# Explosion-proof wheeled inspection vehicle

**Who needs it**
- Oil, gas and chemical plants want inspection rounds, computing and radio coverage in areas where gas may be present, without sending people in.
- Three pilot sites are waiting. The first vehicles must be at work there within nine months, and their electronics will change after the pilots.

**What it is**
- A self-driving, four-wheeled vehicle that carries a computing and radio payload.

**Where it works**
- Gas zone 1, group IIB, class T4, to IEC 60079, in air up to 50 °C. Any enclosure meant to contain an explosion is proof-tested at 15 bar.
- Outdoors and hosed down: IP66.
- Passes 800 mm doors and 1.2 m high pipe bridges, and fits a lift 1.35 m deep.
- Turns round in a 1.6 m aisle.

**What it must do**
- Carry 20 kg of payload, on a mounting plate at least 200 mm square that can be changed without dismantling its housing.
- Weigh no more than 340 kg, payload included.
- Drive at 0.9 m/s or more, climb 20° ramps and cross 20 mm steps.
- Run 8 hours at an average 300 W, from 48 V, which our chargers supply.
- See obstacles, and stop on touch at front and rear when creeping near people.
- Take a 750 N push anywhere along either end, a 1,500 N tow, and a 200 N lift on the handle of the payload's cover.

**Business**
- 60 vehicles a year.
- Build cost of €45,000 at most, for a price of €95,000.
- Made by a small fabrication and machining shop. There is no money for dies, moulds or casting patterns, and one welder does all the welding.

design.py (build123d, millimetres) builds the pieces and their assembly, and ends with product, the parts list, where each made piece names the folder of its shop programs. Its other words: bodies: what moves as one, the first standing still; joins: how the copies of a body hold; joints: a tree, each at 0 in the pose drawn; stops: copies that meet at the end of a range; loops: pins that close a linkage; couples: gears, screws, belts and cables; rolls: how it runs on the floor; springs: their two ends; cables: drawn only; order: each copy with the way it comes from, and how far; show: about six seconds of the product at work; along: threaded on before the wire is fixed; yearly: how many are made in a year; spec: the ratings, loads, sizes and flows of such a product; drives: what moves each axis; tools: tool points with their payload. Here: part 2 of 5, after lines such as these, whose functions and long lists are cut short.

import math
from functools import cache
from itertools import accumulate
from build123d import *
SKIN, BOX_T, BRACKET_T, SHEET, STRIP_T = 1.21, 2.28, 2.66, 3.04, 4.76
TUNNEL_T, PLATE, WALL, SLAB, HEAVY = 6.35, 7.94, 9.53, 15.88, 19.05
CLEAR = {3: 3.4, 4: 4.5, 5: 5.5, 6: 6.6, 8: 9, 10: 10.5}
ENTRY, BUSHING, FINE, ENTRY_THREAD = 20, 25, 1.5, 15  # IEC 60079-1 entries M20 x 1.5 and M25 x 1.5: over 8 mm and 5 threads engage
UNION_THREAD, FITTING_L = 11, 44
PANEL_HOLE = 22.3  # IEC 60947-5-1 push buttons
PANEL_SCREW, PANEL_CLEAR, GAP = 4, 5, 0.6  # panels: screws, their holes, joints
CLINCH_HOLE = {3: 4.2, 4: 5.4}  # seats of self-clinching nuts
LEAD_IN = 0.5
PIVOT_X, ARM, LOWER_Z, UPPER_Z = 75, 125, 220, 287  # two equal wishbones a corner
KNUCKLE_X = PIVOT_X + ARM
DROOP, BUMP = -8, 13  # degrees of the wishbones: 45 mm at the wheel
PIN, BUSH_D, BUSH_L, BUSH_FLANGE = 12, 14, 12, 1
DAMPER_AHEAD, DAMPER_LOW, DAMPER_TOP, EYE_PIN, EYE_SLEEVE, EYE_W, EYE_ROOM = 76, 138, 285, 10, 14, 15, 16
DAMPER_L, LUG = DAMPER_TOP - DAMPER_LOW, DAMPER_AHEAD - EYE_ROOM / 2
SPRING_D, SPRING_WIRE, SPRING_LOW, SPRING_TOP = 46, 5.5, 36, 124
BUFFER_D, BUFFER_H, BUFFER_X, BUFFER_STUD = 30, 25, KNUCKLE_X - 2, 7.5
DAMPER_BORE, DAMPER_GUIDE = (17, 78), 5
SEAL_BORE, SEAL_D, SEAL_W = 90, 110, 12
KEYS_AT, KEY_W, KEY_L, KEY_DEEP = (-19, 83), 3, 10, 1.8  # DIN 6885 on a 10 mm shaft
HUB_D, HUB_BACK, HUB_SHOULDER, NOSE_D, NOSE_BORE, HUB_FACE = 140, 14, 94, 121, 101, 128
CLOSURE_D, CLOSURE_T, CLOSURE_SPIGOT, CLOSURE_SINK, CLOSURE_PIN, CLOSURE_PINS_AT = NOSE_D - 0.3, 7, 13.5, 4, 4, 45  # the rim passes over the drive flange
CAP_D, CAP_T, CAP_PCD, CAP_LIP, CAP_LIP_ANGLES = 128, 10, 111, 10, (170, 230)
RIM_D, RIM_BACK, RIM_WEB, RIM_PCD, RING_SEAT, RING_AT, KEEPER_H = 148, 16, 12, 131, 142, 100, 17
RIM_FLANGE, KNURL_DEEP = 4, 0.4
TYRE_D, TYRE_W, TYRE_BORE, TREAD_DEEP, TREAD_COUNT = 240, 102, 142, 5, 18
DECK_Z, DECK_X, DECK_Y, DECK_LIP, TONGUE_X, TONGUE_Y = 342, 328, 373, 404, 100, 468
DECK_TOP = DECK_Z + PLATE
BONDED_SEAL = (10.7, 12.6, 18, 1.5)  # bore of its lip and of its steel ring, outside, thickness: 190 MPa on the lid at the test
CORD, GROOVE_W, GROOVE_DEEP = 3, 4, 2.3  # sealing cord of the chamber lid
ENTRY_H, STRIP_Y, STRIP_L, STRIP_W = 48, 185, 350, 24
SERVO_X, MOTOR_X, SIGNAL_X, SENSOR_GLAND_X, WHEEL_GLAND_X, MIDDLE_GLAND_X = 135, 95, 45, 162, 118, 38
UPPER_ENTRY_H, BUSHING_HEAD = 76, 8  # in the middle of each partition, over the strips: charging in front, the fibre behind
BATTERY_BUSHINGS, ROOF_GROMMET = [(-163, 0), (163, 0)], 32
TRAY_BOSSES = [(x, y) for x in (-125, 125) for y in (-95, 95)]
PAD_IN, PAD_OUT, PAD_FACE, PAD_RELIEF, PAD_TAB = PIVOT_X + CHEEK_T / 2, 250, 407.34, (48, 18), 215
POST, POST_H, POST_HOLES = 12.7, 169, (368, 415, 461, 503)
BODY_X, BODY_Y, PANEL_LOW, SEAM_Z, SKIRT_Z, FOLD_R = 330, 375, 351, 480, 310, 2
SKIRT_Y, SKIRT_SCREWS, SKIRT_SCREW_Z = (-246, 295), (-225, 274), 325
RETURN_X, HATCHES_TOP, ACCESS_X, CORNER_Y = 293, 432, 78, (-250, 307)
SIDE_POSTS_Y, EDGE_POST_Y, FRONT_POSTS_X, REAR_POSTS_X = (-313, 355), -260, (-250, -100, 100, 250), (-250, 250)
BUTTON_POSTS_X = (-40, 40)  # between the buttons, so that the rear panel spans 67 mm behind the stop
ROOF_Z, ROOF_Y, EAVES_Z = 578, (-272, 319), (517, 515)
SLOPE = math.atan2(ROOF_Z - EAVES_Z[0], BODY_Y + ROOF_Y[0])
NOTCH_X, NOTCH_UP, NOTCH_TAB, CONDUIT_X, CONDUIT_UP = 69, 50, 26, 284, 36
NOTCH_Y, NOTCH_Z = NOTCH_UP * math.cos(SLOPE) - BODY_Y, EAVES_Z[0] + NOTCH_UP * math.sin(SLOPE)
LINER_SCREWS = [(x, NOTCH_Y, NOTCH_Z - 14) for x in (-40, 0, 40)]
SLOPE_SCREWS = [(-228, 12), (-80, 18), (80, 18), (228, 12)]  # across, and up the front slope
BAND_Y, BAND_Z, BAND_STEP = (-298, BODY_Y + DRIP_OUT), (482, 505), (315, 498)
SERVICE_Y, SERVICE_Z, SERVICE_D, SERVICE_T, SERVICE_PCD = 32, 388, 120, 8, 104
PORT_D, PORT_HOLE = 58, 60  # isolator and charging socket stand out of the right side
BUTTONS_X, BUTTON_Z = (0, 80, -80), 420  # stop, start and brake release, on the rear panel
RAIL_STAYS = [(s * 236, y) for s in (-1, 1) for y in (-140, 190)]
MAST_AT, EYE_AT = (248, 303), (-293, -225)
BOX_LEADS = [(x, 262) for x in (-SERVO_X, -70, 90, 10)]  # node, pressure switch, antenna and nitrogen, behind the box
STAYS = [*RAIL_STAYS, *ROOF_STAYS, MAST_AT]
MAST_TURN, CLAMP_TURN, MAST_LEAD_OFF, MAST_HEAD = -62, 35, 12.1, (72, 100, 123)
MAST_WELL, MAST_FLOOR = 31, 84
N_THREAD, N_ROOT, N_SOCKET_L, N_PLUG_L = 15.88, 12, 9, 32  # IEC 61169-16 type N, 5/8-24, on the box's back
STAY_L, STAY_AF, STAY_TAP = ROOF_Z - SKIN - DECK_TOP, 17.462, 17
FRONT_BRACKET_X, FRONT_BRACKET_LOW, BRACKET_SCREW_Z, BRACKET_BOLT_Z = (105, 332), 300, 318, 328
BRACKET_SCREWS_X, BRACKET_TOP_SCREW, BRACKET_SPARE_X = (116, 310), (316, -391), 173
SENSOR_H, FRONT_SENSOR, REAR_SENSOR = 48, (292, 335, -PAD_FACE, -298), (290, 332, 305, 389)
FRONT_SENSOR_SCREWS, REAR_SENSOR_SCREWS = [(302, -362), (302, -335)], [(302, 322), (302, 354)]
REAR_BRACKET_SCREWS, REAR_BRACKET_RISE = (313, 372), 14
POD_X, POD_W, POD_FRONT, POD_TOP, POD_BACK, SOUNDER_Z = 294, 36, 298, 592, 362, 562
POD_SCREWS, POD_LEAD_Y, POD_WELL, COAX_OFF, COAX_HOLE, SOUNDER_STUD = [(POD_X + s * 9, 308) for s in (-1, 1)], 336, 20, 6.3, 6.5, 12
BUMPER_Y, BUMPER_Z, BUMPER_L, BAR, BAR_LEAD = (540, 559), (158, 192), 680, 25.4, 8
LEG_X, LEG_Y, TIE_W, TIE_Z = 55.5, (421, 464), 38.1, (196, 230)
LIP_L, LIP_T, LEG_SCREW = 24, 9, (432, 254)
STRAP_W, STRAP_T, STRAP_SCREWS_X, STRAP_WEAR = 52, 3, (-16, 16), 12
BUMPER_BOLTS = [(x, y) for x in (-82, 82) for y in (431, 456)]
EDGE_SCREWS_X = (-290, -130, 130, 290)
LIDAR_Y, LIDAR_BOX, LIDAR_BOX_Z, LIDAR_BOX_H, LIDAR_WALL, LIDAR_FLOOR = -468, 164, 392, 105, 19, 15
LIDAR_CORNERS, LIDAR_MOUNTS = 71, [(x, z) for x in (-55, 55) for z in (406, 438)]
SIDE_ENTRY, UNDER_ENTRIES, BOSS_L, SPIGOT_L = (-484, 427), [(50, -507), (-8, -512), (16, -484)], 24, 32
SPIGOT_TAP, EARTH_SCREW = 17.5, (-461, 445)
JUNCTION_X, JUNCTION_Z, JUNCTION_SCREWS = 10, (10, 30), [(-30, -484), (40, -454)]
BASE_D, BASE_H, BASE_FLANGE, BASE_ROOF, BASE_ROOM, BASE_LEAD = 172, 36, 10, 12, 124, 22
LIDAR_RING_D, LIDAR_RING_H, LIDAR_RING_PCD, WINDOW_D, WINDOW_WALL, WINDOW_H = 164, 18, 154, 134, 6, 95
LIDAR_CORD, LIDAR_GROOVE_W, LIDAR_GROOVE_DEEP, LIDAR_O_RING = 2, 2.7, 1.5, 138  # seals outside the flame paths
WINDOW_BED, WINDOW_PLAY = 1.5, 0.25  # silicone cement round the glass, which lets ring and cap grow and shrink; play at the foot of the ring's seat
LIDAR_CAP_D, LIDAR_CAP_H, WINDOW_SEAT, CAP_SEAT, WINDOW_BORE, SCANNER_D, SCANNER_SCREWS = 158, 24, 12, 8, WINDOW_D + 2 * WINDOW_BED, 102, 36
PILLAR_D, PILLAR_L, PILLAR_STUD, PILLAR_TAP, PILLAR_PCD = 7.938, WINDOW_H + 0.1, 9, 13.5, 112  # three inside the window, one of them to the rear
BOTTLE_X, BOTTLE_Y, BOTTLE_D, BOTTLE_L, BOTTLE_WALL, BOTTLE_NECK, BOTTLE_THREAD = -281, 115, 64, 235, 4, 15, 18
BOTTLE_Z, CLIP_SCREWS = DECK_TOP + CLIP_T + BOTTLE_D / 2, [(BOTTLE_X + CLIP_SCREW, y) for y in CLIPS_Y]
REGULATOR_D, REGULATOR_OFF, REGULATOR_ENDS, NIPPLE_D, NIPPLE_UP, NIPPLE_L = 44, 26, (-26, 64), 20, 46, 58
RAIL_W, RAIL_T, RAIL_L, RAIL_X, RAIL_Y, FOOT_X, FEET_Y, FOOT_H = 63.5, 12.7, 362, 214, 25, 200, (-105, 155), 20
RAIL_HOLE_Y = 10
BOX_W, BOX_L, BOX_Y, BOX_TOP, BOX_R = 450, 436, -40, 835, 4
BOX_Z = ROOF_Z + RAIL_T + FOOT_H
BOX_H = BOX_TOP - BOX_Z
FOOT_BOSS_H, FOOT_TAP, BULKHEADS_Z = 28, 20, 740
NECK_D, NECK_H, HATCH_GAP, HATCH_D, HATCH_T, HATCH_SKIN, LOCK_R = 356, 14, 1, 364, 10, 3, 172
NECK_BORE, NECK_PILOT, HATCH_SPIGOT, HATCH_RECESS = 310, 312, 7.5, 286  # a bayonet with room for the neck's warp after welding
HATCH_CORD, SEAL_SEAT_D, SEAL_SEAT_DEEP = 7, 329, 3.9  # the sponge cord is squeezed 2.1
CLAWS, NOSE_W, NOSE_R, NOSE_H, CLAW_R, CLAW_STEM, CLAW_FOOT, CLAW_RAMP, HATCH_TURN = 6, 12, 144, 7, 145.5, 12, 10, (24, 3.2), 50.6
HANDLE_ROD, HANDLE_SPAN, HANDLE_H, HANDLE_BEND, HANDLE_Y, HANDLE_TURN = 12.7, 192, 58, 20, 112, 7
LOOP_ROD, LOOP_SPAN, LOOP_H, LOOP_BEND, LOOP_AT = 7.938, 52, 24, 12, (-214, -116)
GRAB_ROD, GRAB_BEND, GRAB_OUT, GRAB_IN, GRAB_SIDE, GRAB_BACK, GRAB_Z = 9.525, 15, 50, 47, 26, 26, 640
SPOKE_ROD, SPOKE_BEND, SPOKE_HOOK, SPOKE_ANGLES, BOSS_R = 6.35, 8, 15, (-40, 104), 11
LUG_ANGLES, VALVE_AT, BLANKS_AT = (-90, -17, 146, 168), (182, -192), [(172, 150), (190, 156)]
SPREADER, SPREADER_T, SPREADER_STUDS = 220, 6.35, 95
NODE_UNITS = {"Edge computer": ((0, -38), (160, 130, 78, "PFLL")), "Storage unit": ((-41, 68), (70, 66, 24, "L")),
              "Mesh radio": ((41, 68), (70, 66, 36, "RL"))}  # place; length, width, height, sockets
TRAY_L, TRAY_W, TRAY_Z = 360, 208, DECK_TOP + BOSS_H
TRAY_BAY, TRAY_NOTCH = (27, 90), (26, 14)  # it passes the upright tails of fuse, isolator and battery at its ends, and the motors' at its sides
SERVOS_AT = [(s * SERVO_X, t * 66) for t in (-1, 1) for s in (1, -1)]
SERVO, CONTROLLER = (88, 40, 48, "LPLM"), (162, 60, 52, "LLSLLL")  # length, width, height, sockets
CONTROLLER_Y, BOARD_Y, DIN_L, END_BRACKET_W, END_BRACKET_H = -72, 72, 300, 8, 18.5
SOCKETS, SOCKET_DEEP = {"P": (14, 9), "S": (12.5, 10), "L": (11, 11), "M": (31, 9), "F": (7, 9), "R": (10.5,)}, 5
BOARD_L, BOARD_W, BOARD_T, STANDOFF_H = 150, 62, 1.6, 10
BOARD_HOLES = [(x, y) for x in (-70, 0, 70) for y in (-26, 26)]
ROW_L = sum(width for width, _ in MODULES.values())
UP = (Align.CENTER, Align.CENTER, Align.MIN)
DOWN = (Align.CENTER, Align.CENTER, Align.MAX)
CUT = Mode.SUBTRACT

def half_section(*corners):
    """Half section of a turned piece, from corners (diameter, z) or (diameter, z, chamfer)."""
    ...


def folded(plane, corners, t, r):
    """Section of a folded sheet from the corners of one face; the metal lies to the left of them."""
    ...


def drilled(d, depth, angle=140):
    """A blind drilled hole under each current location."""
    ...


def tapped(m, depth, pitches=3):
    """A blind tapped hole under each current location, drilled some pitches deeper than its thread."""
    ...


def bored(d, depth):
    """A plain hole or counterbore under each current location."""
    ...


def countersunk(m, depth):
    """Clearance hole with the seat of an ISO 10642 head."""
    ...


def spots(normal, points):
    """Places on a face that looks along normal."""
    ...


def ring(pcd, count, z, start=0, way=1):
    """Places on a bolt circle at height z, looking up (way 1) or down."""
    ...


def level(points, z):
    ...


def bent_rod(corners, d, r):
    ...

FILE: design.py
def make_hub_cap():
    """A cup over the drive flange that keeps dirt from its screws; it is pulled off by its lip."""
    start, end = CAP_LIP_ANGLES
    with BuildPart() as cap:
        revolve(half_section((NOSE_D, 0), (CAP_D, 0), (CAP_D, CAP_T, 1.5), (0, CAP_T), (0, CLOSURE_T), (NOSE_D, CLOSURE_T)))
        revolve(Rot(0, 0, start) * half_section((NOSE_D, -CAP_LIP, LEAD_IN), (CAP_D, -CAP_LIP, 0.5), (CAP_D, 0), (NOSE_D, 0)), revolution_arc=end - start)
        with Locations(*ring(CAP_PCD, 6, CAP_T, 30)):
            countersunk(4, CAP_T - CLOSURE_T)
    return cap.part


def make_rim():
    """The tyre is bonded on its knurled seat: the drive's 100 N m peak are 0.04 MPa in the bond, which bears over 1."""
    face, seat = HUB_SHOULDER + RIM_WEB, RIM_BACK + RIM_FLANGE
    with BuildPart() as rim:
        revolve(half_section((HUB_D + 0.1, RIM_BACK, 1), (RIM_D + 8, RIM_BACK, 0.5), (RIM_D + 8, seat, 0.5), (RIM_D, seat), (RIM_D, RING_AT, 1),
                             (RING_SEAT - 0.08, RING_AT), (RING_SEAT - 0.08, face, 0.5), (NOSE_D, face, 0.5), (NOSE_D, HUB_SHOULDER, 1), (HUB_D + 0.1, HUB_SHOULDER)))
        with Locations(*ring(RIM_PCD, 8, face)):
            bored(CLEAR[5], RIM_WEB)
    return rim.part


def make_tyre_ring():
    with BuildPart() as keeper:
        revolve(half_section((RING_SEAT, 0, 0.5), (RIM_D + 4, 0, 0.5), (RIM_D + 4, KEEPER_H, 1), (RING_SEAT, KEEPER_H, 0.5)))
    return keeper.part


# ---------------------------------------------------------------- panels

def slope_plane():
    """On the front slope's lower edge, y up the slope."""
    return Plane((0, -BODY_Y, EAVES_Z[0]), x_dir=(1, 0, 0), z_dir=(0, EAVES_Z[0] - ROOF_Z, BODY_Y + ROOF_Y[0]))


def make_top_cover():
    hem, tangent, width = SEAM_Z + 1, ROOF_Z - SKIN - FOLD_R, BODY_X - SKIN - GAP
    profile = [(BODY_Y, hem), (BODY_Y, EAVES_Z[1]), (ROOF_Y[1], ROOF_Z), (ROOF_Y[0], ROOF_Z), (-BODY_Y, EAVES_Z[0]), (-BODY_Y, hem)]
    middle, length = sum(ROOF_Y) / 2, ROOF_Y[1] - ROOF_Y[0]
    with BuildPart() as cover:
        extrude(folded(Plane.YZ, profile, SKIN, FOLD_R), amount=width, both=True)
        with Locations((-BODY_X, middle, ROOF_Z), (BODY_X, middle, ROOF_Z)):  # reliefs beside the side folds
            Box(2 * (SKIN + FOLD_R), length - 4, 8, mode=CUT)
        for s in (-1, 1):
            bend = [(s * BODY_X, tangent - 1), (s * BODY_X, ROOF_Z), (s * (BODY_X - 6), ROOF_Z)][::s]
            extrude(folded(Plane.XZ.offset(-middle), bend, SKIN, FOLD_R), amount=length / 2 - 4, both=True)
            with BuildSketch(Plane.YZ.offset(s * (BODY_X - SKIN / 2))):
                Polygon(*profile, align=None)
                with Locations((0, tangent)):
                    Rectangle(2 * BODY_Y, 20, align=(Align.CENTER, Align.MIN), mode=CUT)
                with Locations(*[(y, POST_HOLES[3]) for y in SIDE_POSTS_Y]):
                    Circle(PANEL_CLEAR / 2, mode=CUT)
            extrude(amount=SKIN / 2, both=True)
            with Locations(*spots((0, s, 0), [(x, s * BODY_Y, POST_HOLES[3]) for x in REAR_POSTS_X])):
                bored(PANEL_CLEAR, SKIN)
        with BuildSketch(slope_plane()):  # notch behind the lidar, and the conduit's way in
            Rectangle(2 * NOTCH_X, 2 * (NOTCH_UP + 5))
            with Locations((CONDUIT_X, CONDUIT_UP)):
                SlotOverall(60, 36, rotation=90)
            with Locations(*SLOPE_SCREWS):
                Circle(CLINCH_HOLE[PANEL_SCREW] / 2)
        extrude(amount=5, both=True, mode=CUT)
        with Locations((0, -BODY_Y, hem)):
            Box(2 * NOTCH_X, 10, EAVES_Z[0] - hem + 2, align=UP, mode=CUT)
        tab = [(NOTCH_Y + 5 * math.cos(SLOPE), NOTCH_Z + 5 * math.sin(SLOPE)), (NOTCH_Y, NOTCH_Z), (NOTCH_Y, NOTCH_Z - NOTCH_TAB)]
        extrude(folded(Plane.YZ, tab, SKIN, FOLD_R), amount=NOTCH_X - 2, both=True)
        with Locations(*spots((0, -1, 0), LINER_SCREWS)):
            bored(PANEL_CLEAR, SKIN)
        for d, places in ((CLEAR[8], STAYS), (CLEAR[6], [EYE_AT]), (ROOF_GROMMET, BOX_LEADS), (CLEAR[5], POD_SCREWS)):
            with Locations(*level(places, ROOF_Z)):
                bored(d, SKIN)
        with Locations(rear_slope(POD_LEAD_Y)):
            bored(POD_WELL + 12, SKIN)
    return cover.part


def rear_slope(y):
    """The place on the rear slope under the pod, looking outward."""
    run, drop = BODY_Y - ROOF_Y[1], ROOF_Z - EAVES_Z[1]
    return spots((0, drop, run), [(POD_X, y, ROOF_Z - (y - ROOF_Y[1]) * drop / run)])[0]


def make_cover_band():
    """Doubles the top cover's side along its seam; x, y are the vehicle's y, z."""
    (front, rear), (low, high), (step_y, step_z) = BAND_Y, BAND_Z, BAND_STEP
    with BuildPart() as band:
        with BuildSketch():
            Polygon((front, low), (rear, low), (rear, step_z), (step_y, step_z), (step_y, high), (front, high), align=None)
        extrude(amount=SKIN / 2, both=True)
    return band.part


def make_drip_strip():
    """Joins the two bands across the rear, and throws rain clear of the buttons; y, z as on the vehicle."""
    with BuildPart() as strip:
        extrude(folded(Plane.YZ, [(BAND_Y[1], BAND_Z[0]), (BAND_Y[1], BAND_STEP[1]), (BODY_Y, BAND_STEP[1])], SKIN, FOLD_R), amount=BODY_X, both=True)
    return strip.part


def make_notch_liner():
    """Closes the back and the sides of the notch behind the lidar."""
    back, front, low = NOTCH_Y + SKIN, 3 - BODY_Y, SEAM_Z + 3
    with BuildPart() as liner:
        extrude(folded(Plane.XY.offset(low), [(-NOTCH_X, front), (-NOTCH_X, back), (NOTCH_X, back), (NOTCH_X, front)], SKIN, FOLD_R), amount=NOTCH_Z - 5 - low, dir=(0, 0, 1))
        split(bisect_by=slope_plane().offset(-SKIN - GAP), keep=Keep.BOTTOM)
        with Locations(*spots((0, -1, 0), LINER_SCREWS)):
            bored(CLINCH_HOLE[PANEL_SCREW], 2 * SKIN)
    return liner.part


def make_left_panel():
    """x outward from the body's side; y and z as on the vehicle."""
    back = RETURN_X - BODY_X
    with BuildPart() as panel:
        extrude(folded(Plane.XY.offset(HATCHES_TOP + GAP), [(back, -BODY_Y), (0, -BODY_Y), (0, BODY_Y), (back, BODY_Y)], SKIN, FOLD_R), amount=SEAM_Z - 1 - GAP - HATCHES_TOP)
        with BuildSketch(Plane.YZ):
            Polygon((CORNER_Y[0] + GAP, HATCHES_TOP + 2), (CORNER_Y[0] + GAP, PANEL_LOW), (SKIRT_Y[0], PANEL_LOW), (SKIRT_Y[0], SKIRT_Z), (SKIRT_Y[1], SKIRT_Z),
                    (SKIRT_Y[1], PANEL_LOW), (CORNER_Y[1] - GAP, PANEL_LOW), (CORNER_Y[1] - GAP, HATCHES_TOP + 2), align=None)
        extrude(amount=SKIN, dir=(-1, 0, 0))
        with BuildSketch(Plane.YZ):
            with Locations(*[(y, POST_HOLES[2]) for y in SIDE_POSTS_Y], *[(y, SKIRT_SCREW_Z) for y in SKIRT_SCREWS]):
                Circle(PANEL_CLEAR / 2)
            with Locations((SERVICE_Y, SERVICE_Z)):
                Circle(42)
                with PolarLocations(SERVICE_PCD / 2, 6, 30):
                    Circle(CLINCH_HOLE[PANEL_SCREW] / 2)
        extrude(amount=-SKIN, mode=CUT)
    return panel.part


def make_right_panel():
    with BuildPart() as panel:
        add(make_left_panel())
        mirror(about=Plane.YZ, mode=Mode.REPLACE)
        for d, y, z in ((PORT_HOLE, -STRIP_Y, DECK_TOP + ENTRY_H), (NIPPLE_D + 4, BOTTLE_Y - REGULATOR_OFF, BOTTLE_Z + NIPPLE_UP)):  # charging socket and gas nipple
            with Locations(*spots((-1, 0, 0), [(0, y, z)])):
                bored(d, SKIN)
    return panel.part


def corner_cover(length, post, *edge_screw):
    """Wraps a lower corner of the body: x outward, y along the side from the corner, z from its middle."""
    half = (HATCHES_TOP - PANEL_LOW) / 2
    with BuildPart() as cover:
        extrude(folded(Plane.XY, [(RETURN_X - BODY_X, 0), (0, 0), (0, length)], SKIN, FOLD_R), amount=half, both=True)
        with Locations(*spots((1, 0, 0), [(0, y, z - PANEL_LOW - half) for y in (post, *edge_screw) for z in POST_HOLES[:2]])):
            bored(PANEL_CLEAR, SKIN)
    return cover.part


def make_front_corner_cover():
    return corner_cover(BODY_Y + CORNER_Y[0], BODY_Y + SIDE_POSTS_Y[0], BODY_Y + EDGE_POST_Y)


def make_rear_corner_cover():
    return corner_cover(BODY_Y - CORNER_Y[1], BODY_Y - SIDE_POSTS_Y[1])


def make_front_panel():
    edge, top = RETURN_X - GAP, HATCHES_TOP + GAP
    with BuildPart() as panel:
        with BuildSketch():
            half = [(ACCESS_X - GAP, PANEL_LOW), (ACCESS_X - GAP, top), (edge, top), (edge, SEAM_Z - 1)]
            Polygon(*half, *[(-x, z) for x, z in half[::-1]], align=None)
            with Locations(*[(x, POST_HOLES[2]) for x in FRONT_POSTS_X]):
                Circle(PANEL_CLEAR / 2, mode=CUT)
        extrude(amount=SKIN)
    return panel.part


def make_access_plate():
    with BuildPart() as plate:
        with BuildSketch():
            with Locations((ACCESS_X, PANEL_LOW)):
                RectangleRounded(RETURN_X - GAP - ACCESS_X, HATCHES_TOP - PANEL_LOW, 1, align=Align.MIN)
            with Locations(*[(x, z) for x in FRONT_POSTS_X[2:] for z in POST_HOLES[:2]]):
                Circle(PANEL_CLEAR / 2, mode=CUT)
        extrude(amount=SKIN)
    return plate.part


def make_rear_panel():
    with BuildPart() as panel:
        with BuildSketch():
            with Locations((0, PANEL_LOW)):
                RectangleRounded(2 * (RETURN_X - GAP), SEAM_Z - 1 - PANEL_LOW, 1, align=(Align.CENTER, Align.MIN))
            with Locations(*[(x, z) for x in REAR_POSTS_X + BUTTON_POSTS_X for z in POST_HOLES[:3:2]]):
                Circle(PANEL_CLEAR / 2, mode=CUT)
            with Locations(*[(x, BUTTON_Z) for x in BUTTONS_X]):
                Circle(PANEL_HOLE / 2, mode=CUT)
        extrude(amount=SKIN)
    return panel.part


def make_seam_strip():
    with BuildPart() as strip:  # the top cover squeezes it to 2 mm
        Box(2, 2 * BODY_Y - 44, 2.4, align=UP)
    return strip.part


def side_disc(bore):
    with BuildPart() as cover:
        revolve(half_section((bore, 0), (SERVICE_D, 0, 0.3), (SERVICE_D, SERVICE_T, 1.5), (bore, SERVICE_T)))
        with Locations(*ring(SERVICE_PCD, 6, SERVICE_T, 30)):
            bored(CLEAR[PANEL_SCREW], SERVICE_T)
    return cover.part


def make_service_cover():
    """The main fuse is changed behind it."""
    return side_disc(0)


def make_isolator_bezel():
    return side_disc(PORT_HOLE)


def make_left_front_bracket():
    """y from its face; x and z as on the vehicle."""
    inner, outer = FRONT_BRACKET_X
    top, face = DECK_TOP + BRACKET_T, -PAD_FACE - BRACKET_T
    with BuildPart() as bracket:
        extrude(folded(Plane.YZ.offset(inner), [(33, top), (0, top), (0, FRONT_BRACKET_LOW)], BRACKET_T, BRACKET_T), amount=outer - inner, dir=(1, 0, 0))
        with BuildSketch(Plane.XZ):
            Polygon((inner - 8, FRONT_BRACKET_LOW), (inner, FRONT_BRACKET_LOW), (inner, top - 10), (inner - 8, top - 24), align=None)
        extrude(amount=BRACKET_T, dir=(0, 1, 0))
        with BuildSketch(Plane.XZ):
            with Locations(*[(x, BRACKET_SCREW_Z) for x in BRACKET_SCREWS_X]):
                Circle(CLEAR[5] / 2 + 0.25)
            with Locations((KNUCKLE_X, BRACKET_BOLT_Z), (BRACKET_SPARE_X, BRACKET_BOLT_Z)):
                Circle(CLEAR[8] / 2)
        extrude(amount=-BRACKET_T, mode=CUT)
        with Locations((BRACKET_TOP_SCREW[0], BRACKET_TOP_SCREW[1] - face, top)):
            bored(CLEAR[6] + 0.4, BRACKET_T)
    return bracket.part


def make_right_front_bracket():
    with BuildPart() as bracket:
        add(make_left_front_bracket())
        mirror(about=Plane.YZ, mode=Mode.REPLACE)
    return bracket.part


def make_rear_bracket():
    """Shields a rear sensor; z from the sensor's middle."""
    _, side, start, end = REAR_SENSOR
    with BuildPart() as bracket:
        corners = [(side + BRACKET_T, start - 4), (side + BRACKET_T, end + BRACKET_T + 3), (side - 14, end + BRACKET_T + 3)]
        extrude(folded(Plane.XY, corners, BRACKET_T, BRACKET_T), amount=SENSOR_H / 2 + 5, both=True)
        with Locations(*spots((1, 0, 0), [(side + BRACKET_T, y, s * REAR_BRACKET_RISE) for y in REAR_BRACKET_SCREWS for s in (-1, 1)])):
            bored(CLEAR[5], BRACKET_T)
    return bracket.part


def guard(corners, screws):
    """Antistatic acetal under a sensor, between it and the tyre."""
    with BuildPart() as pad:
        with BuildSketch() as outline:
            Polygon(*corners, align=None)
            fillet(outline.vertices(), 6)
            with Locations(*screws):
                Circle(CLEAR[5] / 2, mode=CUT)
        extrude(amount=SLAB / 2, both=True)
    return pad.part


def make_front_guard():
    return guard([(264, -414), (337, -422), (337, -320), (288, -320), (264, -380)], FRONT_SENSOR_SCREWS)


def make_rear_guard():
    return guard([(290, 310), (331, 310), (331, 368), (290, 368)], REAR_SENSOR_SCREWS)


def make_stay():
    """Takes the load of the box, the top cover and the mast down to the deck."""
    with BuildPart() as stay:
        with BuildSketch():
            RegularPolygon(STAY_AF / 2, 6, major_radius=False, rotation=30)
        extrude(amount=STAY_L)
        with Locations((0, 0, STAY_L), Rot(180, 0, 0)):
            tapped(8, STAY_TAP)
    return stay.part


def make_mast_post():
    """The antenna's tail passes through its head, beside the long screw that holds it."""
    under, shoulder, top = MAST_HEAD
    with BuildPart() as post:
        revolve(half_section((CLEAR[8], 0), (28, 0), (28, 2.5, 0.5), (17, 2.5), (17, under), (44, under, 1), (44, shoulder, 1), (36, shoulder), (36, top, 1),
                             (MAST_WELL, top), (MAST_WELL, MAST_FLOOR), (CLEAR[8], MAST_FLOOR)))
        with Locations((0, MAST_LEAD_OFF, MAST_FLOOR)):
            bored(COAX_HOLE, MAST_FLOOR - under)  # the tail is threaded through before its plug is clamped on
    return post.part


def make_rear_pod():
    """Takes the antenna's lead under the top cover and carries the sounder; x, y are the vehicle's y, z."""
    with BuildPart() as pod:
        with BuildSketch() as outline:
            foot = rear_slope(POD_BACK - 6).position
            Polygon((POD_FRONT, ROOF_Z), (ROOF_Y[1], ROOF_Z), (foot.Y, foot.Z), (POD_BACK, foot.Z), (POD_BACK, POD_TOP), (POD_FRONT, POD_TOP), align=None)
            fillet(outline.vertices().group_by(Axis.Y)[-1], 12)
            with Locations((ROOF_Y[1] - 2.5, ROOF_Z - 5.5)):  # clears the cover's fold
                Circle(7, mode=CUT)
        extrude(amount=POD_W / 2, both=True)
        with Locations(*spots((0, -1, 0), [(y, ROOF_Z, x - POD_X) for x, y in POD_SCREWS])):
            tapped(5, 8.2)
        with Locations(*spots((0, -1, 0), [(POD_LEAD_Y, foot.Z, 0)])):  # for the leads of antenna and sounder
            drilled(POD_WELL, POD_TOP - 11 - foot.Z, 118)
        with Locations(*spots((0, 1, 0), [(POD_LEAD_Y, POD_TOP, -COAX_OFF)])):
            bored(COAX_HOLE, 12)
        with Locations(*spots((1, 0, 0), [(POD_BACK, SOUNDER_Z, 0)])):
            bored(10, POD_BACK - POD_LEAD_Y)
    return pod.part


# ---------------------------------------------------------------- bumpers

def make_bumper_plate():
    with BuildPart() as plate:
        with BuildSketch():
            with Locations((0, LEG_Y[0])):
                RectangleRounded(2 * TONGUE_X - 6, LEG_Y[1] - LEG_Y[0] + 4, 5, align=(Align.CENTER, Align.MIN))
            with Locations(*BUMPER_BOLTS):
                Circle(8 / 2, mode=CUT)
            with Locations((0, sum(LEG_Y) / 2 + 2)):  # between the legs
                SlotOverall(72, 25, mode=CUT)
        extrude(amount=PLATE)
    return plate.part


def bumper_leg(bar_y, bar_z):
    """x, y are the vehicle's distance from its middle, and its z. The bar lies on its lip and against its tip."""
    low, high, tip = bar_z - BAR / 2, bar_z + BAR / 2, bar_y - BAR / 2
    with BuildPart() as leg:
        with BuildSketch() as outline:
            Polygon((LEG_Y[0], low), (tip - BAR - LIP_T, low), (tip - BAR, low - LIP_T), (tip + LIP_L, low - LIP_T), (tip + LIP_L, low), (tip, low),  # the lip
                    (tip, high), (LEG_Y[1], high + 6), (LEG_Y[1], DECK_Z - PLATE), (LEG_Y[0], DECK_Z - PLATE), align=None)
            fillet(outline.vertices().sort_by_distance((LEG_Y[1], high + 6))[0], 4)
        extrude(amount=HEAVY / 2, both=True)
        with Locations(*spots((0, -1, 0), [(bar_y, low - LIP_T, 0)])):
            bored(CLEAR[8], LIP_T)
    return leg.part


def make_front_bumper_leg():
    with BuildPart() as leg:
        add(bumper_leg(BUMPER_Y[0], BUMPER_Z[0]))
        with Locations(LEG_SCREW):
            Hole(5 / 2)
        with Locations(*spots((1, 0, 0), [(LEG_Y[1], LEG_SCREW[1], 0)])):
            tapped(4, 8)
    return leg.part


def make_rear_bumper_leg():
    return bumper_leg(BUMPER_Y[1], BUMPER_Z[1])


def make_bumper_tie():
    """A tow strap or a lashing goes round it."""
    with BuildPart() as tie:
        Box(2 * LEG_X - HEAVY, TIE_W, HEAVY)
        with Locations(*spots((0, 1, 0), [(x, TIE_W / 2, 0) for x in STRAP_SCREWS_X])):  # the rear tie carries the drag strap
            tapped(5, 11)
    return tie.part


def make_bumper_bar():
    """Along x; the safety edge lies on its +y face. Its bolts stand in its neutral plane, so that a tip bears 2.2 kN, all that the tyres can push."""
    with BuildPart() as bar:
        Box(BUMPER_L, BAR, BAR)
        with Locations(*spots((0, 0, -1), [(s * LEG_X, 0, -BAR / 2) for s in (-1, 1)])):
            tapped(8, 18)
        for d, places in ((CLEAR[5], EDGE_SCREWS_X), (BAR_LEAD, [0])):
            with Locations(*spots((0, 1, 0), [(x, BAR / 2, 0) for x in places])):
                bored(d, BAR)
        for s in (-1, 1):
            with Locations(*spots((s, 0, 0), [(s * BUMPER_L / 2, 0, 0)])):
                tapped(6, 12)
    return bar.part


def make_drag_strap():
    """Conductive rubber that takes static charge to the floor, and is let down as it wears; y from the floor."""
    with BuildPart() as strap:
        with BuildSketch():
            RectangleRounded(STRAP_W, TIE_Z[1] + HEAVY / 2 + STRAP_WEAR, 4, align=(Align.CENTER, Align.MIN))
            for width, places in ((CLEAR[5], [(x, TIE_Z[1]) for x in STRAP_SCREWS_X]), (16, [(0, BUMPER_Z[1])])):  # its screws, and the safety edge's lead
                with Locations(*[(x, z + STRAP_WEAR / 2) for x, z in places]):
                    SlotCenterToCenter(STRAP_WEAR, width, rotation=90, mode=CUT)
        extrude(amount=STRAP_T)
    return strap.part


# ---------------------------------------------------------------- lidar

def lidar_groove(width):
    """The band in the lidar box's rim in which its cord lies, inside the four screws."""
    with BuildSketch() as band:
        RectangleRounded(155 + width, 155 + width, 37.5 + width / 2)
        RectangleRounded(155 - width, 155 - width, 37.5 - width / 2, mode=CUT)
    return band.sketch


def make_lidar_box():
    inside = LIDAR_BOX - 2 * LIDAR_WALL
    with BuildPart() as box:
        with BuildSketch():
            RectangleRounded(LIDAR_BOX, LIDAR_BOX, 8)
        extrude(amount=LIDAR_BOX_H)
        with BuildSketch(Plane.XY.offset(LIDAR_FLOOR)):  # wiring room
            RectangleRounded(inside, inside, 22.5)
        extrude(amount=LIDAR_BOX_H, mode=CUT)
        extrude(Pos(0, 0, LIDAR_BOX_H) * lidar_groove(LIDAR_GROOVE_W), amount=-LIDAR_GROOVE_DEEP, mode=CUT)
        with Locations((0, 0, LIDAR_BOX_H)), GridLocations(2 * LIDAR_CORNERS, 2 * LIDAR_CORNERS, 2, 2):
            tapped(6, 16.5)
        with Locations(*spots((0, 1, 0), [(x, LIDAR_BOX / 2, z - LIDAR_BOX_Z) for x, z in LIDAR_MOUNTS])):
            tapped(6, 12)
        with Locations(*spots((1, 0, 0), [(LIDAR_BOX / 2, SIDE_ENTRY[0] - LIDAR_Y, SIDE_ENTRY[1] - LIDAR_BOX_Z)])):
            bored(BUSHING, LIDAR_WALL + 1)
        with Locations(*spots((1, 0, 0), [(LIDAR_BOX / 2, EARTH_SCREW[0] - LIDAR_Y, EARTH_SCREW[1] - LIDAR_BOX_Z)])):
            tapped(4, 7.5)
        with Locations(*[(x, y - LIDAR_Y, LIDAR_FLOOR) for x, y in UNDER_ENTRIES]):
            bored(ENTRY, LIDAR_FLOOR)
        with Locations(*[(x, y - LIDAR_Y, LIDAR_FLOOR) for x, y in JUNCTION_SCREWS]):
            tapped(4, 8.5)
    return box.part

def make_lidar_base():
    with BuildPart() as base:
        with BuildSketch() as flange:
            RectangleRounded(LIDAR_BOX - 2, LIDAR_BOX - 2, 10)
            Circle(BASE_D / 2)
            fillet([v for v in flange.vertices() if abs(Vector(v).length - BASE_D / 2) < 0.01 and min(abs(v.X), abs(v.Y)) > 1], 20)
        extrude(amount=BASE_FLANGE)
        revolve(half_section((0, 0), (BASE_D, 0), (BASE_D, BASE_H, 2), (0, BASE_H)))
        Cylinder(BASE_ROOM / 2, BASE_H - BASE_ROOF, align=UP, mode=CUT)
        with BuildSketch(Plane.XY.offset(BASE_H)):  # O-ring's groove
            Circle((LIDAR_O_RING + LIDAR_CORD + LIDAR_GROOVE_W) / 2)
            Circle((LIDAR_O_RING + LIDAR_CORD - LIDAR_GROOVE_W) / 2, mode=CUT)
        extrude(amount=-LIDAR_GROOVE_DEEP, mode=CUT)
        with GridLocations(2 * LIDAR_CORNERS, 2 * LIDAR_CORNERS, 2, 2):
            Hole(CLEAR[6] / 2)
        with Locations(*ring(LIDAR_RING_PCD, 8, BASE_H)):
            tapped(4, 9.5)
        with Locations((-SCANNER_SCREWS, 0), (SCANNER_SCREWS, 0), *ring(PILLAR_PCD, 3, 0, 90)):
            Hole(CLEAR[5] / 2)
        Hole(BASE_LEAD / 2)
    return base.part


def make_lidar_ring():
    """Its bore centres it on the scanner's foot, and a cone at the foot of its seat centres the window."""
    seat, bore = LIDAR_RING_H - WINDOW_SEAT, SCANNER_D + 0.3
    with BuildPart() as collar:
        revolve(half_section((bore, 0, LEAD_IN), (LIDAR_RING_D, 0), (LIDAR_RING_D, 8, 1.5), (WINDOW_D + 11, 8), (WINDOW_D + 11, LIDAR_RING_H, 2),
                             (WINDOW_BORE, LIDAR_RING_H, 0.5), (WINDOW_BORE, seat, WINDOW_BED - WINDOW_PLAY), (bore, seat)))
        with Locations(*ring(LIDAR_RING_PCD, 8, 8)):
            bored(CLEAR[4], 8)
        with Locations(*ring(PILLAR_PCD, 3, seat, 90)):
            bored(CLEAR[5], seat)
    return collar.part


def make_lidar_cap():
    with BuildPart() as cap:
        revolve(half_section((WINDOW_BORE, 0, 0.5), (LIDAR_CAP_D, 0, 1), (LIDAR_CAP_D, LIDAR_CAP_H, 2), (0, LIDAR_CAP_H), (0, CAP_SEAT), (WINDOW_BORE, CAP_SEAT)))
        with Locations(*ring(PILLAR_PCD, 3, CAP_SEAT, 90, -1)):  # blind, with 3 mm of metal over them
            tapped(6, PILLAR_STUD + 1.5, 1.6)
    return cap.part


def make_lidar_pillar():
    """Ties the cap to the base, so that the cement only seals: 7 kN each at the 15 bar test, 430 MPa in its relief."""
    top = PILLAR_L + PILLAR_STUD
    with BuildPart() as pillar:
        revolve(half_section((0, 0), (PILLAR_D, 0), (PILLAR_D, PILLAR_L), (4.6, PILLAR_L), (4.6, PILLAR_L + 2), (6, PILLAR_L + 2), (6, top, 0.6), (0, top)))
        with Locations(Rot(180, 0, 0)):
            tapped(5, PILLAR_TAP)
        with Locations(*spots((1, 0, 0), [(PILLAR_D / 2, 0, PILLAR_L - 20)])):  # for a tommy bar
            bored(2.5, PILLAR_D)
    return pillar.part


def make_conduit_boss():
    with BuildPart() as boss:
        revolve(half_section((14, -13, 0.5), (BUSHING, -13, 1.2), (BUSHING, -3), (22.6, -3), (22.6, 0), (44, 0), (44, 4), (33, 9), (30, BOSS_L, 0.5),
                             (ENTRY, BOSS_L), (ENTRY, BOSS_L - 14), (18.5, BOSS_L - 14), (18.5, 5), (14, 5)))
    return boss.part


def make_gland_spigot():
    with BuildPart() as spigot:
        revolve(half_section((13, -13, 0.8), (ENTRY, -13, 1.2), (ENTRY, -3), (17.8, -3), (17.8, 0), (25, 0), (25, SPIGOT_L, 0.5),
                             (ENTRY, SPIGOT_L), (ENTRY, SPIGOT_L - SPIGOT_TAP), (18.5, SPIGOT_L - SPIGOT_TAP), (18.5, 11.5), (13, 11.5)))
    return spigot.part


# ---------------------------------------------------------------- payload box

def make_deck_rail():
    with BuildPart() as rail:
        Box(RAIL_W, RAIL_L, RAIL_T, align=UP)
        with Locations(*[(x - RAIL_X, y - RAIL_Y) for x, y in RAIL_STAYS[2:]]):
            Hole(CLEAR[8] / 2)
        with Locations(*spots((0, 0, -1), [(FOOT_X - RAIL_X, y - RAIL_Y, 0) for y in FEET_Y])):
            countersunk(8, RAIL_T)
        with Locations(*spots((1, 0, 0), [(RAIL_W / 2, RAIL_HOLE_Y - RAIL_Y, RAIL_T / 2)])):
            tapped(4, 8)
    return rail.part


def make_box_tub():
    """Front, floor and back."""
    top, half = BOX_H - BOX_T, BOX_W / 2 - BOX_T
    with BuildPart() as tub:
        extrude(folded(Plane.YZ, [(-BOX_L / 2, top), (-BOX_L / 2, 0), (BOX_L / 2, 0), (BOX_L / 2, top)], BOX_T, BOX_R), amount=half, both=True)
        fillet(tub.edges().filter_by(Axis.Y).group_by(Axis.Z)[-1], BOX_R)
        with Locations(*[(s * FOOT_X, y - BOX_Y, BOX_T) for s in (-1, 1) for y in FEET_Y]):
            bored(CLEAR[8], BOX_T)
        with Locations(*spots((0, 1, 0), [(x, BOX_L / 2, BULKHEADS_Z - BOX_Z) for x, _ in BOX_LEADS])):
            bored(ENTRY + 0.3, BOX_T)
    return tub.part


def make_box_hood():
    """Both sides and the top."""
    with BuildPart() as hood:
        extrude(folded(Plane.XZ, [(BOX_W / 2, 0), (BOX_W / 2, BOX_H), (-BOX_W / 2, BOX_H), (-BOX_W / 2, 0)], BOX_T, BOX_R), amount=BOX_L / 2, both=True)
        fillet(hood.edges().filter_by(Axis.X).group_by(Axis.Z)[0], BOX_R + BOX_T)
        for d, places in ((NECK_BORE + 10, [(0, BOX_Y)]), (8.3, [VALVE_AT]), (5.2, BLANKS_AT)):
            with Locations(*[(x, y - BOX_Y, BOX_H) for x, y in places]):
                bored(d, BOX_T)
    return hood.part


def make_foot_boss():
    with BuildPart() as boss:
        revolve(half_section((0, 0), (HEAVY, 0), (HEAVY, FOOT_BOSS_H, 1), (0, FOOT_BOSS_H)))
        with Locations(Rot(180, 0, 0)):
            tapped(8, FOOT_TAP)
    return boss.part


def make_hatch_neck():
    """The hatch's claws turn in under its six noses."""
    seat = NECK_H - SEAL_SEAT_DEEP
    with BuildPart() as neck:
        revolve(half_section((NECK_BORE, 0), (NECK_D, 0), (NECK_D, NECK_H, 0.5), (SEAL_SEAT_D, NECK_H, 0.5), (SEAL_SEAT_D, seat), (NECK_PILOT, seat, LEAD_IN),
                             (NECK_PILOT, NOSE_H), (NECK_BORE, NOSE_H)))
        with PolarLocations(NOSE_R, CLAWS):
            Box(NECK_PILOT / 2 - NOSE_R, NOSE_W, NOSE_H, align=(Align.MIN, Align.CENTER, Align.MIN))
    return neck.part


def make_hatch():
    with BuildPart() as hatch:
        revolve(half_section((HATCH_RECESS, -HATCH_SPIGOT), (NECK_PILOT - 1.5, -HATCH_SPIGOT, 1), (NECK_PILOT - 1.5, 0), (HATCH_D, 0, 0.5),
                             (HATCH_D, HATCH_T, 1.5), (0, HATCH_T), (0, HATCH_T - HATCH_SKIN), (HATCH_RECESS, HATCH_T - HATCH_SKIN)))
        with Locations((0, -LOCK_R, HATCH_T)):
            bored(8, HATCH_T)
    return hatch.part


def make_hatch_claw():
    """Its ramp draws the hatch down on the cord, and its stem stops against the nose; x from that nose's middle, y from its underside."""
    stem, top, (run, drop) = NOSE_W / 2, NECK_H + HATCH_GAP - HATCH_SPIGOT, CLAW_RAMP
    with BuildPart() as claw:
        with BuildSketch():
            Polygon((stem, 0), (-stem, 0), (-stem - run, -drop), (-stem - run, -CLAW_FOOT), (stem + CLAW_STEM, -CLAW_FOOT), (stem + CLAW_STEM, top), (stem, top), align=None)
        extrude(amount=STRIP_T)
    return claw.part


HANDLE_PATH = [(-HANDLE_SPAN / 2, 0, 0), (-HANDLE_SPAN / 2, 0, HANDLE_H), (HANDLE_SPAN / 2, 0, HANDLE_H), (HANDLE_SPAN / 2, 0, 0)]
LOOP_PATH = [(0, -LOOP_SPAN / 2, 0), (0, -LOOP_SPAN / 2, LOOP_H), (0, LOOP_SPAN / 2, LOOP_H), (0, LOOP_SPAN / 2, 0)]
GRAB_PATH = [(GRAB_IN, 0, 0), (GRAB_IN, -GRAB_OUT, 0), (-GRAB_SIDE, -GRAB_OUT, 0), (-GRAB_SIDE, GRAB_BACK, 0), (0, GRAB_BACK, 0)]
SPOKE_L = HATCH_D / 2 + SPOKE_ROD / 2 + 3.5
SPOKE_PATH = [(BOSS_R, 0, 0), (SPOKE_L, 0, 0), (SPOKE_L, 0, -SPOKE_HOOK)]
BRACE_L = math.hypot(HANDLE_SPAN / 2, HANDLE_Y) - BOSS_R - HANDLE_ROD / 2


def make_hatch_handle():
    return bent_rod(HANDLE_PATH, HANDLE_ROD, HANDLE_BEND)


def make_lifting_loop():
    return bent_rod(LOOP_PATH, LOOP_ROD, LOOP_BEND)


def make_corner_handle():
    return bent_rod(GRAB_PATH, GRAB_ROD, GRAB_BEND)


def make_hatch_spoke():
    return bent_rod(SPOKE_PATH, SPOKE_ROD, SPOKE_BEND)


def make_handle_brace():
    with BuildPart() as brace:
        Cylinder(SPOKE_ROD / 2, BRACE_L, align=UP)
    return brace.part


def make_hatch_boss():
    with BuildPart() as boss:
        revolve(half_section((0, 0), (2 * BOSS_R, 0), (2 * BOSS_R, 14, 1.5), (0, 14)))
    return boss.part


def make_hatch_lug():
    """The hook spanner bears on these."""
    with BuildPart() as lug:
        with BuildSketch():
            RectangleRounded(22, 15, 2)
        extrude(amount=STRIP_T)
    return lug.part


def make_lock_screw():
    """Bears on the neck, so that the hatch can't work loose; it is turned with a tommy bar."""
    with BuildPart() as screw:
        revolve(half_section((0, -HATCH_T - HATCH_GAP), (8, -HATCH_T - HATCH_GAP, 0.8), (8, -1.5), (6.4, -1.5), (6.4, 1), (14, 1, 0.5), (14, 7, 1.5), (7, 7), (7, 22), (10, 32), (10, 40, 1.5), (0, 40)))
        with Locations(*spots((1, 0, 0), [(5, 0, 35.5)])):
            bored(3, 10)
    return screw.part


def ears(place, size):
    """Where the two screws of a cased unit stand."""
    return [(place[0] + s * (size[0] / 2 - 5), place[1]) for s in (-1, 1)]


NODE_HOLES = [p for place, size in NODE_UNITS.values() for p in ears(place, size)]


def make_heat_spreader():
    with BuildPart() as plate:
        with BuildSketch():
            RectangleRounded(SPREADER, SPREADER, 10)
            with Locations(*NODE_HOLES):
                Circle(4 / 2, mode=CUT)
        extrude(amount=SPREADER_T)
        with Locations(Rot(180, 0, 0)), GridLocations(2 * SPREADER_STUDS, 2 * SPREADER_STUDS, 2, 2):
            countersunk(8, SPREADER_T)  # clears the studs' weld collars
    return plate.part


# ---------------------------------------------------------------- control tray

SERVO_HOLES = [p for place in SERVOS_AT for p in ears(place, SERVO)]
CONTROLLER_HOLES = ears((0, CONTROLLER_Y), CONTROLLER)
DIN_HOLES = [(s * (ROW_L + END_BRACKET_W) / 2, 0) for s in (-1, 1)]
TRAY_NUTS = SERVO_HOLES + CONTROLLER_HOLES + DIN_HOLES
STANDOFFS = [(x, y + BOARD_Y) for x, y in BOARD_HOLES]


def make_control_tray():
    with BuildPart() as tray:
        with BuildSketch():
            RectangleRounded(TRAY_L, TRAY_W, 8)
            with GridLocations(TRAY_L, 0, 2, 1):
                RectangleRounded(2 * TRAY_BAY[0], TRAY_BAY[1], 4, mode=CUT)
            with GridLocations(2 * MOTOR_X, TRAY_W, 2, 2):
                RectangleRounded(TRAY_NOTCH[0], 2 * TRAY_NOTCH[1], 6, mode=CUT)
            for d, places in ((CLEAR[5] + 0.5, TRAY_BOSSES), (CLINCH_HOLE[4], TRAY_NUTS), (CLINCH_HOLE[3], STANDOFFS)):
                with Locations(*places):
                    Circle(d / 2, mode=CUT)
        extrude(amount=SHEET)
    return tray.part


def make_brake_board():
    """Switches the four brakes, and reads the stop loop and the release key."""
    with BuildPart() as board:
        with BuildSketch():
            Rectangle(BOARD_L, BOARD_W)
            with Locations(*BOARD_HOLES):
                Circle(1.6, mode=CUT)
        extrude(amount=BOARD_T)
    return board.part


# ---------------------------------------------------------------- standard parts

CAP_HEAD = {3: (5.5, 2.5), 4: (7, 3), 5: (8.5, 4), 6: (10, 5), 8: (13, 6), 10: (16, 8)}  # ISO 4762: head, key
BUTTON_HEAD = {4: (7.6, 2.2, 2.5), 5: (9.5, 2.75, 3), 6: (10.5, 3.3, 4), 8: (14, 4.4, 5)}  # ISO 7380: head, height, key


def socket(z, key, depth):
    with BuildSketch(Plane.XY.offset(z - depth)) as hexagon:
        RegularPolygon(key / 2, 6, major_radius=False)
    extrude(hexagon.sketch, amount=depth, mode=CUT)


def hexagon(across, z, height):
    with BuildSketch(Plane.XY.offset(z)) as flats:
        RegularPolygon(across / 2, 6, major_radius=False)
    extrude(flats.sketch, amount=height)


def make_cap_screw(m, length):
    head, key = CAP_HEAD[m]
    with BuildPart() as screw:
        revolve(half_section((0, -length), (m, -length, m / 10), (m, 0), (head, 0), (head, m, m / 12), (0, m)))
        socket(m, key, 0.55 * m)
    return screw.part


def make_button_screw(m, length):
    head, high, key = BUTTON_HEAD[m]
    with BuildPart() as screw:
        revolve(half_section((0, -length), (m, -length, m / 10), (m, 0), (head, 0), (head, 0.15 * high), (0.8 * head, 0.65 * high), (0.45 * head, high), (0, high)))
        socket(high, key, 0.6 * high)
    return screw.part


def make_countersunk_screw(m, length):
    with BuildPart() as screw:
        revolve(half_section((0, -length), (m, -length, m / 10), (m, -0.62 * m), (2.24 * m, 0), (0, 0)))
        socket(0, BUTTON_HEAD[m][2], 0.35 * m)
    return screw.part


def make_shoulder_screw(d, length):
    """ISO 7379; the shoulder seats on z = 0."""
    m, thread, head, high, key = {10: (8, 13, 16, 7, 5), 12: (10, 16, 18, 8, 6)}[d]
    with BuildPart() as screw:
        revolve(half_section((0, -thread), (m, -thread, 0.8), (m, -2.5), (m - 2, -2.5), (m - 2, 0), (d - 0.03, 0, 0.3), (d - 0.03, length), (head, length),
                             (head, length + high, 0.7), (0, length + high)))
        socket(length + high, key, 0.6 * high)
    return screw.part


def make_nut(m, across, height):
    with BuildPart() as nut:
        hexagon(across, 0, height)
        Hole(m / 2)
    return nut.part


def make_lock_nut(m, across, hexagon_h, height):
    with BuildPart() as nut:  # ISO 7040
        hexagon(across, 0, hexagon_h)
        revolve(half_section((0, 0), (0.94 * across, 0), (0.94 * across, height, 0.07 * across), (0, height)))
        Hole(m / 2)
    return nut.part


def make_set_screw(m, length):
    with BuildPart() as screw:  # ISO 4026
        revolve(half_section((0, -length), (m, -length, 0.6), (m, 0), (0, 0)))
        socket(0, m / 2, 0.6 * m)
    return screw.part


def make_sleeve(*corners):
    """Washers, pins, spacers and other plain turned parts."""
    with BuildPart() as part:
        revolve(half_section(*corners))
    return part.part


def make_dowel(d, length):
    return make_sleeve((0, 0), (d, 0, d / 10), (d, length, d / 10), (0, length))


def make_buffer():
    return make_sleeve((0, -BUFFER_STUD), (8, -BUFFER_STUD, 0.8), (8, 0), (BUFFER_D, 0), (BUFFER_D, BUFFER_H, 2), (0, BUFFER_H))


def make_box_mount():
    return make_sleeve((0, 9), (8, 9), (8, 0), (30, 0, 0.5), (30, FOOT_H, 0.5), (8, FOOT_H), (8, FOOT_H + 20, 0.8), (0, FOOT_H + 20))


def make_weld_stud():
    return make_sleeve((0, 0), (11, 0), (11, 2.5), (8, 2.5), (8, 25, 0.8), (0, 25))


def make_washer(bore, outside, thickness):
    return make_sleeve((bore, 0), (outside, 0), (outside, thickness), (bore, thickness))


def make_seal_lip():
    """Of a bonded seal; it stands 0.2 out of each face of the steel ring until the bolt is tight."""
    bore, web, _, t = BONDED_SEAL
    crest = (bore + web) / 2
    return make_sleeve((bore, 0.3 * t), (crest - 0.4, -0.2), (crest, -0.2), (web, 0), (web, t), (crest, t + 0.2), (crest - 0.4, t + 0.2), (bore, 0.7 * t))


def make_flanged_bush():
    return make_sleeve((PIN + 0.02, BUSH_FLANGE), (20, BUSH_FLANGE), (20, 0), (BUSH_D, 0), (BUSH_D, BUSH_FLANGE - BUSH_L, 0.3), (PIN + 0.02, BUSH_FLANGE - BUSH_L))


def raceway(d, width, room):
    """Corners of the groove in which a bearing's balls run."""
    low, high = 0.3 * width - room, 0.7 * width + room
    return (d, low), (d - 1.6, low), (d - 1.6, high), (d, high)


def make_inner_ring(bore, outside, width):
    rim = bore + 0.3 * (outside - bore)
    return make_sleeve((bore, 0, 0.3), (rim, 0), *raceway(rim, width, 0.05), (rim, width), (bore, width, 0.3))


def make_outer_ring(bore, outside, width):
    """With its balls and shields."""
    rim, race = bore + 0.3 * (outside - bore) + 0.1, outside - 0.3 * (outside - bore)
    return make_sleeve((rim, 0.6), (race, 0.6), (race, 0), (outside, 0, 0.3), (outside, width, 0.3), (race, width), (race, width - 0.6), (rim, width - 0.6),
                       *raceway(rim, width, 0)[::-1])


def make_lip_seal():
    return make_sleeve((SEAL_D, 0, 0.6), (SEAL_D, SEAL_W, 0.6), (SEAL_D - 5, SEAL_W), (SEAL_D - 5, 3), (SEAL_BORE + 6, 3), (SEAL_BORE + 7, 10.5),
                       (SEAL_BORE + 4, 11), (SEAL_BORE, 8.6), (SEAL_BORE + 3.5, 2.5), (SEAL_BORE, 1), (SEAL_BORE + 4, 0))


def make_o_ring(bore, cord):
    with BuildPart() as seal:
        Torus((bore + cord) / 2, cord / 2)
    return seal.part


def make_cord_seal(band, cord=CORD):
    """An endless cord along the middle of a groove."""
    path = band.face().outer_wire()
    with BuildPart() as seal:
        with BuildSketch(Plane(path @ 0, z_dir=path % 0)):
            Circle(cord / 2)
        sweep(path=path)
    return seal.part


def make_key():
    with BuildPart() as key:
        with BuildSketch():
            SlotOverall(KEY_L, KEY_W)
        extrude(amount=KEY_W)
    return key.part


def make_gland():
    with BuildPart() as gland:
        revolve(half_section((0, -ENTRY_THREAD), (ENTRY, -ENTRY_THREAD, 0.8), (ENTRY, 0), (21, 0), (21, 18), (23, 18), (21, 25), (17, 27), (0, 27)))
        hexagon(24, 0, 6)
        hexagon(24, 8, 10)
        Hole(7)
    return gland.part


def make_bushing(thread=BUSHING, across=30, bore=15):
    """Its cores are potted in its bore; the fibre's has a socket in its head instead."""
    with BuildPart() as bushing:
        hexagon(across, 0, BUSHING_HEAD)
        revolve(half_section((0, -ENTRY_THREAD), (thread, -ENTRY_THREAD, 0.8), (thread, 0), (0, 0)))
        if bore:
            Hole(bore / 2)
        else:
            extrude(plug_outline("F", BUSHING_HEAD), amount=-SOCKET_DEEP, mode=CUT)
    return bushing.part


def make_blanking_plug():
    with BuildPart() as plug:
        revolve(half_section((0, -ENTRY_THREAD), (ENTRY, -ENTRY_THREAD, 0.8), (ENTRY, 0), (26, 0), (26, 5, 1), (0, 5)))
        socket(5, 10, 7)
    return plug.part


def make_potted_fitting(d):
    """Barrier, bulkhead socket or pressure switch on an M20 stud, drawn with its lead's plug on it."""
    with BuildPart() as fitting:
        revolve(half_section((0, -ENTRY_THREAD), (ENTRY, -ENTRY_THREAD, 0.8), (ENTRY, 0), (d, 0), (d, FITTING_L - 14, 1), (17, FITTING_L - 14), (17, FITTING_L, 1), (0, FITTING_L)))
        hexagon(24, 0, 8)
    return fitting.part


def make_antenna_feedthrough():
    top = N_ROOT + N_SOCKET_L
    with BuildPart() as fitting:
        revolve(half_section((0, -ENTRY_THREAD), (ENTRY, -ENTRY_THREAD, 0.8), (ENTRY, N_ROOT), (N_THREAD, N_ROOT), (N_THREAD, top, 0.5), (0, top)))
        hexagon(24, 0, 8)
    return fitting.part


def make_gas_inlet():
    """Drawn with the hose's coupling on it."""
    with BuildPart() as inlet:
        add(make_potted_fitting(20))
        Hole(2)
    return inlet.part


def make_conduit_union():
    """Its pins are potted, so that no flame enters the hose; its nut draws the hose's plug on, and a band clamps the braid."""
    with BuildPart() as union:
        revolve(half_section((0, -UNION_THREAD), (ENTRY, -UNION_THREAD, 0.8), (ENTRY, 0), (28, 0), (28, 26), (35, 26, 1), (35, 38, 2), (0, 38)))
        hexagon(30, 0, 22)
        with Locations((0, -19, 32)):
            Box(12, 6, 8)
        with Locations((0, 0, 38)):
            bored(24, 14)
    return union.part


def make_grommet(hole, bore, sheet):
    """The sheet lies on z = 0."""
    return make_sleeve((bore, -2, 0.8), (hole + 3, -2, 1), (hole + 3, 0), (hole, 0), (hole, sheet), (hole + 6, sheet), (hole + 6, sheet + 2.5, 1), (bore, sheet + 2.5, 0.8))


def make_conduit_bush():
    """Lines the conduit boss as far as the union."""
    return make_sleeve((10.5, -1.5, 0.6), (17, -1.5), (17, 0), (14, 0), (14, 25.5, 0.5), (10.5, 25.5, 0.5))


def make_clinch_nut(m):
    body, height = {3: (6.3, 1.5), 4: (7.9, 2)}[m]
    return make_sleeve((m, -0.9), (CLINCH_HOLE[m], -0.9), (CLINCH_HOLE[m], 0), (body, 0), (body, height), (m, height))


def make_standoff():
    with BuildPart() as standoff:
        hexagon(5.5, 0, STANDOFF_H)
        Cylinder(1.5, 6, align=DOWN)
        with Locations((0, 0, STANDOFF_H)):
            bored(3, 6)
    return standoff.part


def make_eye_bolt():
    with BuildPart() as bolt:
        revolve(half_section((0, -12), (6, -12, 0.6), (6, 0), (17, 0), (15, 4), (8, 7), (0, 7)))
        with Locations((0, 0, 15)):
            Torus(8, 2.7, rotation=(0, 90, 0))
    return bolt.part


def make_fill_valve():
    with BuildPart() as plug:
        hexagon(14, 0, 5)
        revolve(half_section((0, -9), (8, -9, 0.6), (8, 5), (11, 5), (11, 11, 2), (0, 11)))
    return plug.part


# ---------------------------------------------------------------- bought units of a corner

def make_tyre():
    """Solid rubber, drawn with its bore as moulded; z from its middle."""
    half, bead = TYRE_W / 2, (RIM_FLANGE - TYRE_W / 2, RING_AT - RIM_BACK - TYRE_W / 2)

    def carcass(d, half):
        return half_section((TYRE_BORE, bead[0]), (RIM_D + 10, bead[0]), (RIM_D + 22, 3 - half), (190, -half), (d - 22, 1 - half), (d - 8, 7 - half), (d - 2, 20 - half), (d, -14),
                            (d, 14), (d - 2, half - 20), (d - 8, half - 7), (d - 22, half - 1), (190, half), (RIM_D + 24, half - 2), (RIM_D + 18, half - 11),
                            (RIM_D + 6, bead[1]), (TYRE_BORE, bead[1]))

    with BuildPart() as tread:
        for s, turn in ((1, 0), (-1, 180 / TREAD_COUNT)):
            with BuildSketch(*[Plane.YZ.rotated((0, 0, turn + 360 * k / TREAD_COUNT)).offset(TYRE_D / 2 - 14) for k in range(TREAD_COUNT)]):
                Polygon(*[(u, s * z) for u, z in ((-13, 60), (-13, 30), (-6, 21), (6, 21), (13, 30), (13, 60))], align=None)  # shoulder lug
                Polygon(*[(u, s * z) for u, z in ((9, 14), (21, 25), (32, 14), (32, 8), (21, -4), (9, 8))], align=None)  # crown block
            extrude(amount=16)
        revolve(carcass(TYRE_D, half), mode=Mode.INTERSECT)
    with BuildPart() as tyre:
        revolve(carcass(TYRE_D - 2 * TREAD_DEEP, half - 0.5))
        add(tread.part)
    return tyre.part


PISTON_TOP = DAMPER_BORE[1] + ARM * math.sin(math.radians(DROOP))


def damper_eye(z, pin):
    with Locations((0, 0, z)):
        Cylinder(11, EYE_W, rotation=(90, 0, 0))
        Cylinder(pin / 2 + 0.02, EYE_W, rotation=(90, 0, 0), mode=CUT)


def make_damper_body():
    floor, roof = DAMPER_BORE
    with BuildPart() as body:
        revolve(half_section((0, 8), (13, 8), (13, 13), (28, 15), (28, SPRING_LOW - 6), (SPRING_D + 2, SPRING_LOW - 6, 1), (SPRING_D + 2, SPRING_LOW), (28, SPRING_LOW),
                             (28, roof + DAMPER_GUIDE, 1), (10.1, roof + DAMPER_GUIDE), (10.1, roof), (22, roof), (22, floor), (0, floor)))
        damper_eye(0, EYE_SLEEVE)
    return body.part


def make_damper_rod():
    with BuildPart() as rod:
        revolve(half_section((0, PISTON_TOP - 6), (21.9, PISTON_TOP - 6), (21.9, PISTON_TOP), (10, PISTON_TOP), (10, SPRING_TOP - 3), (30, SPRING_TOP - 3, 1), (30, SPRING_TOP),
                             (SPRING_D, SPRING_TOP), (SPRING_D, SPRING_TOP + 3), (24, SPRING_TOP + 9), (13, SPRING_TOP + 9), (13, DAMPER_L - 8), (0, DAMPER_L - 8)))
        damper_eye(DAMPER_L, EYE_PIN)
    return rod.part


def make_damper_spring():
    radius, rise = (SPRING_D - SPRING_WIRE) / 2, SPRING_TOP - SPRING_LOW - SPRING_WIRE
    with BuildPart() as spring:
        with BuildLine():
            coil = Helix(rise / 5, rise, radius, center=(0, 0, SPRING_LOW + SPRING_WIRE / 2))
        with BuildSketch(Plane(coil @ 0, z_dir=coil % 0)):
            Circle(SPRING_WIRE / 2)
        sweep(path=coil, is_frenet=True)
    return spring.part
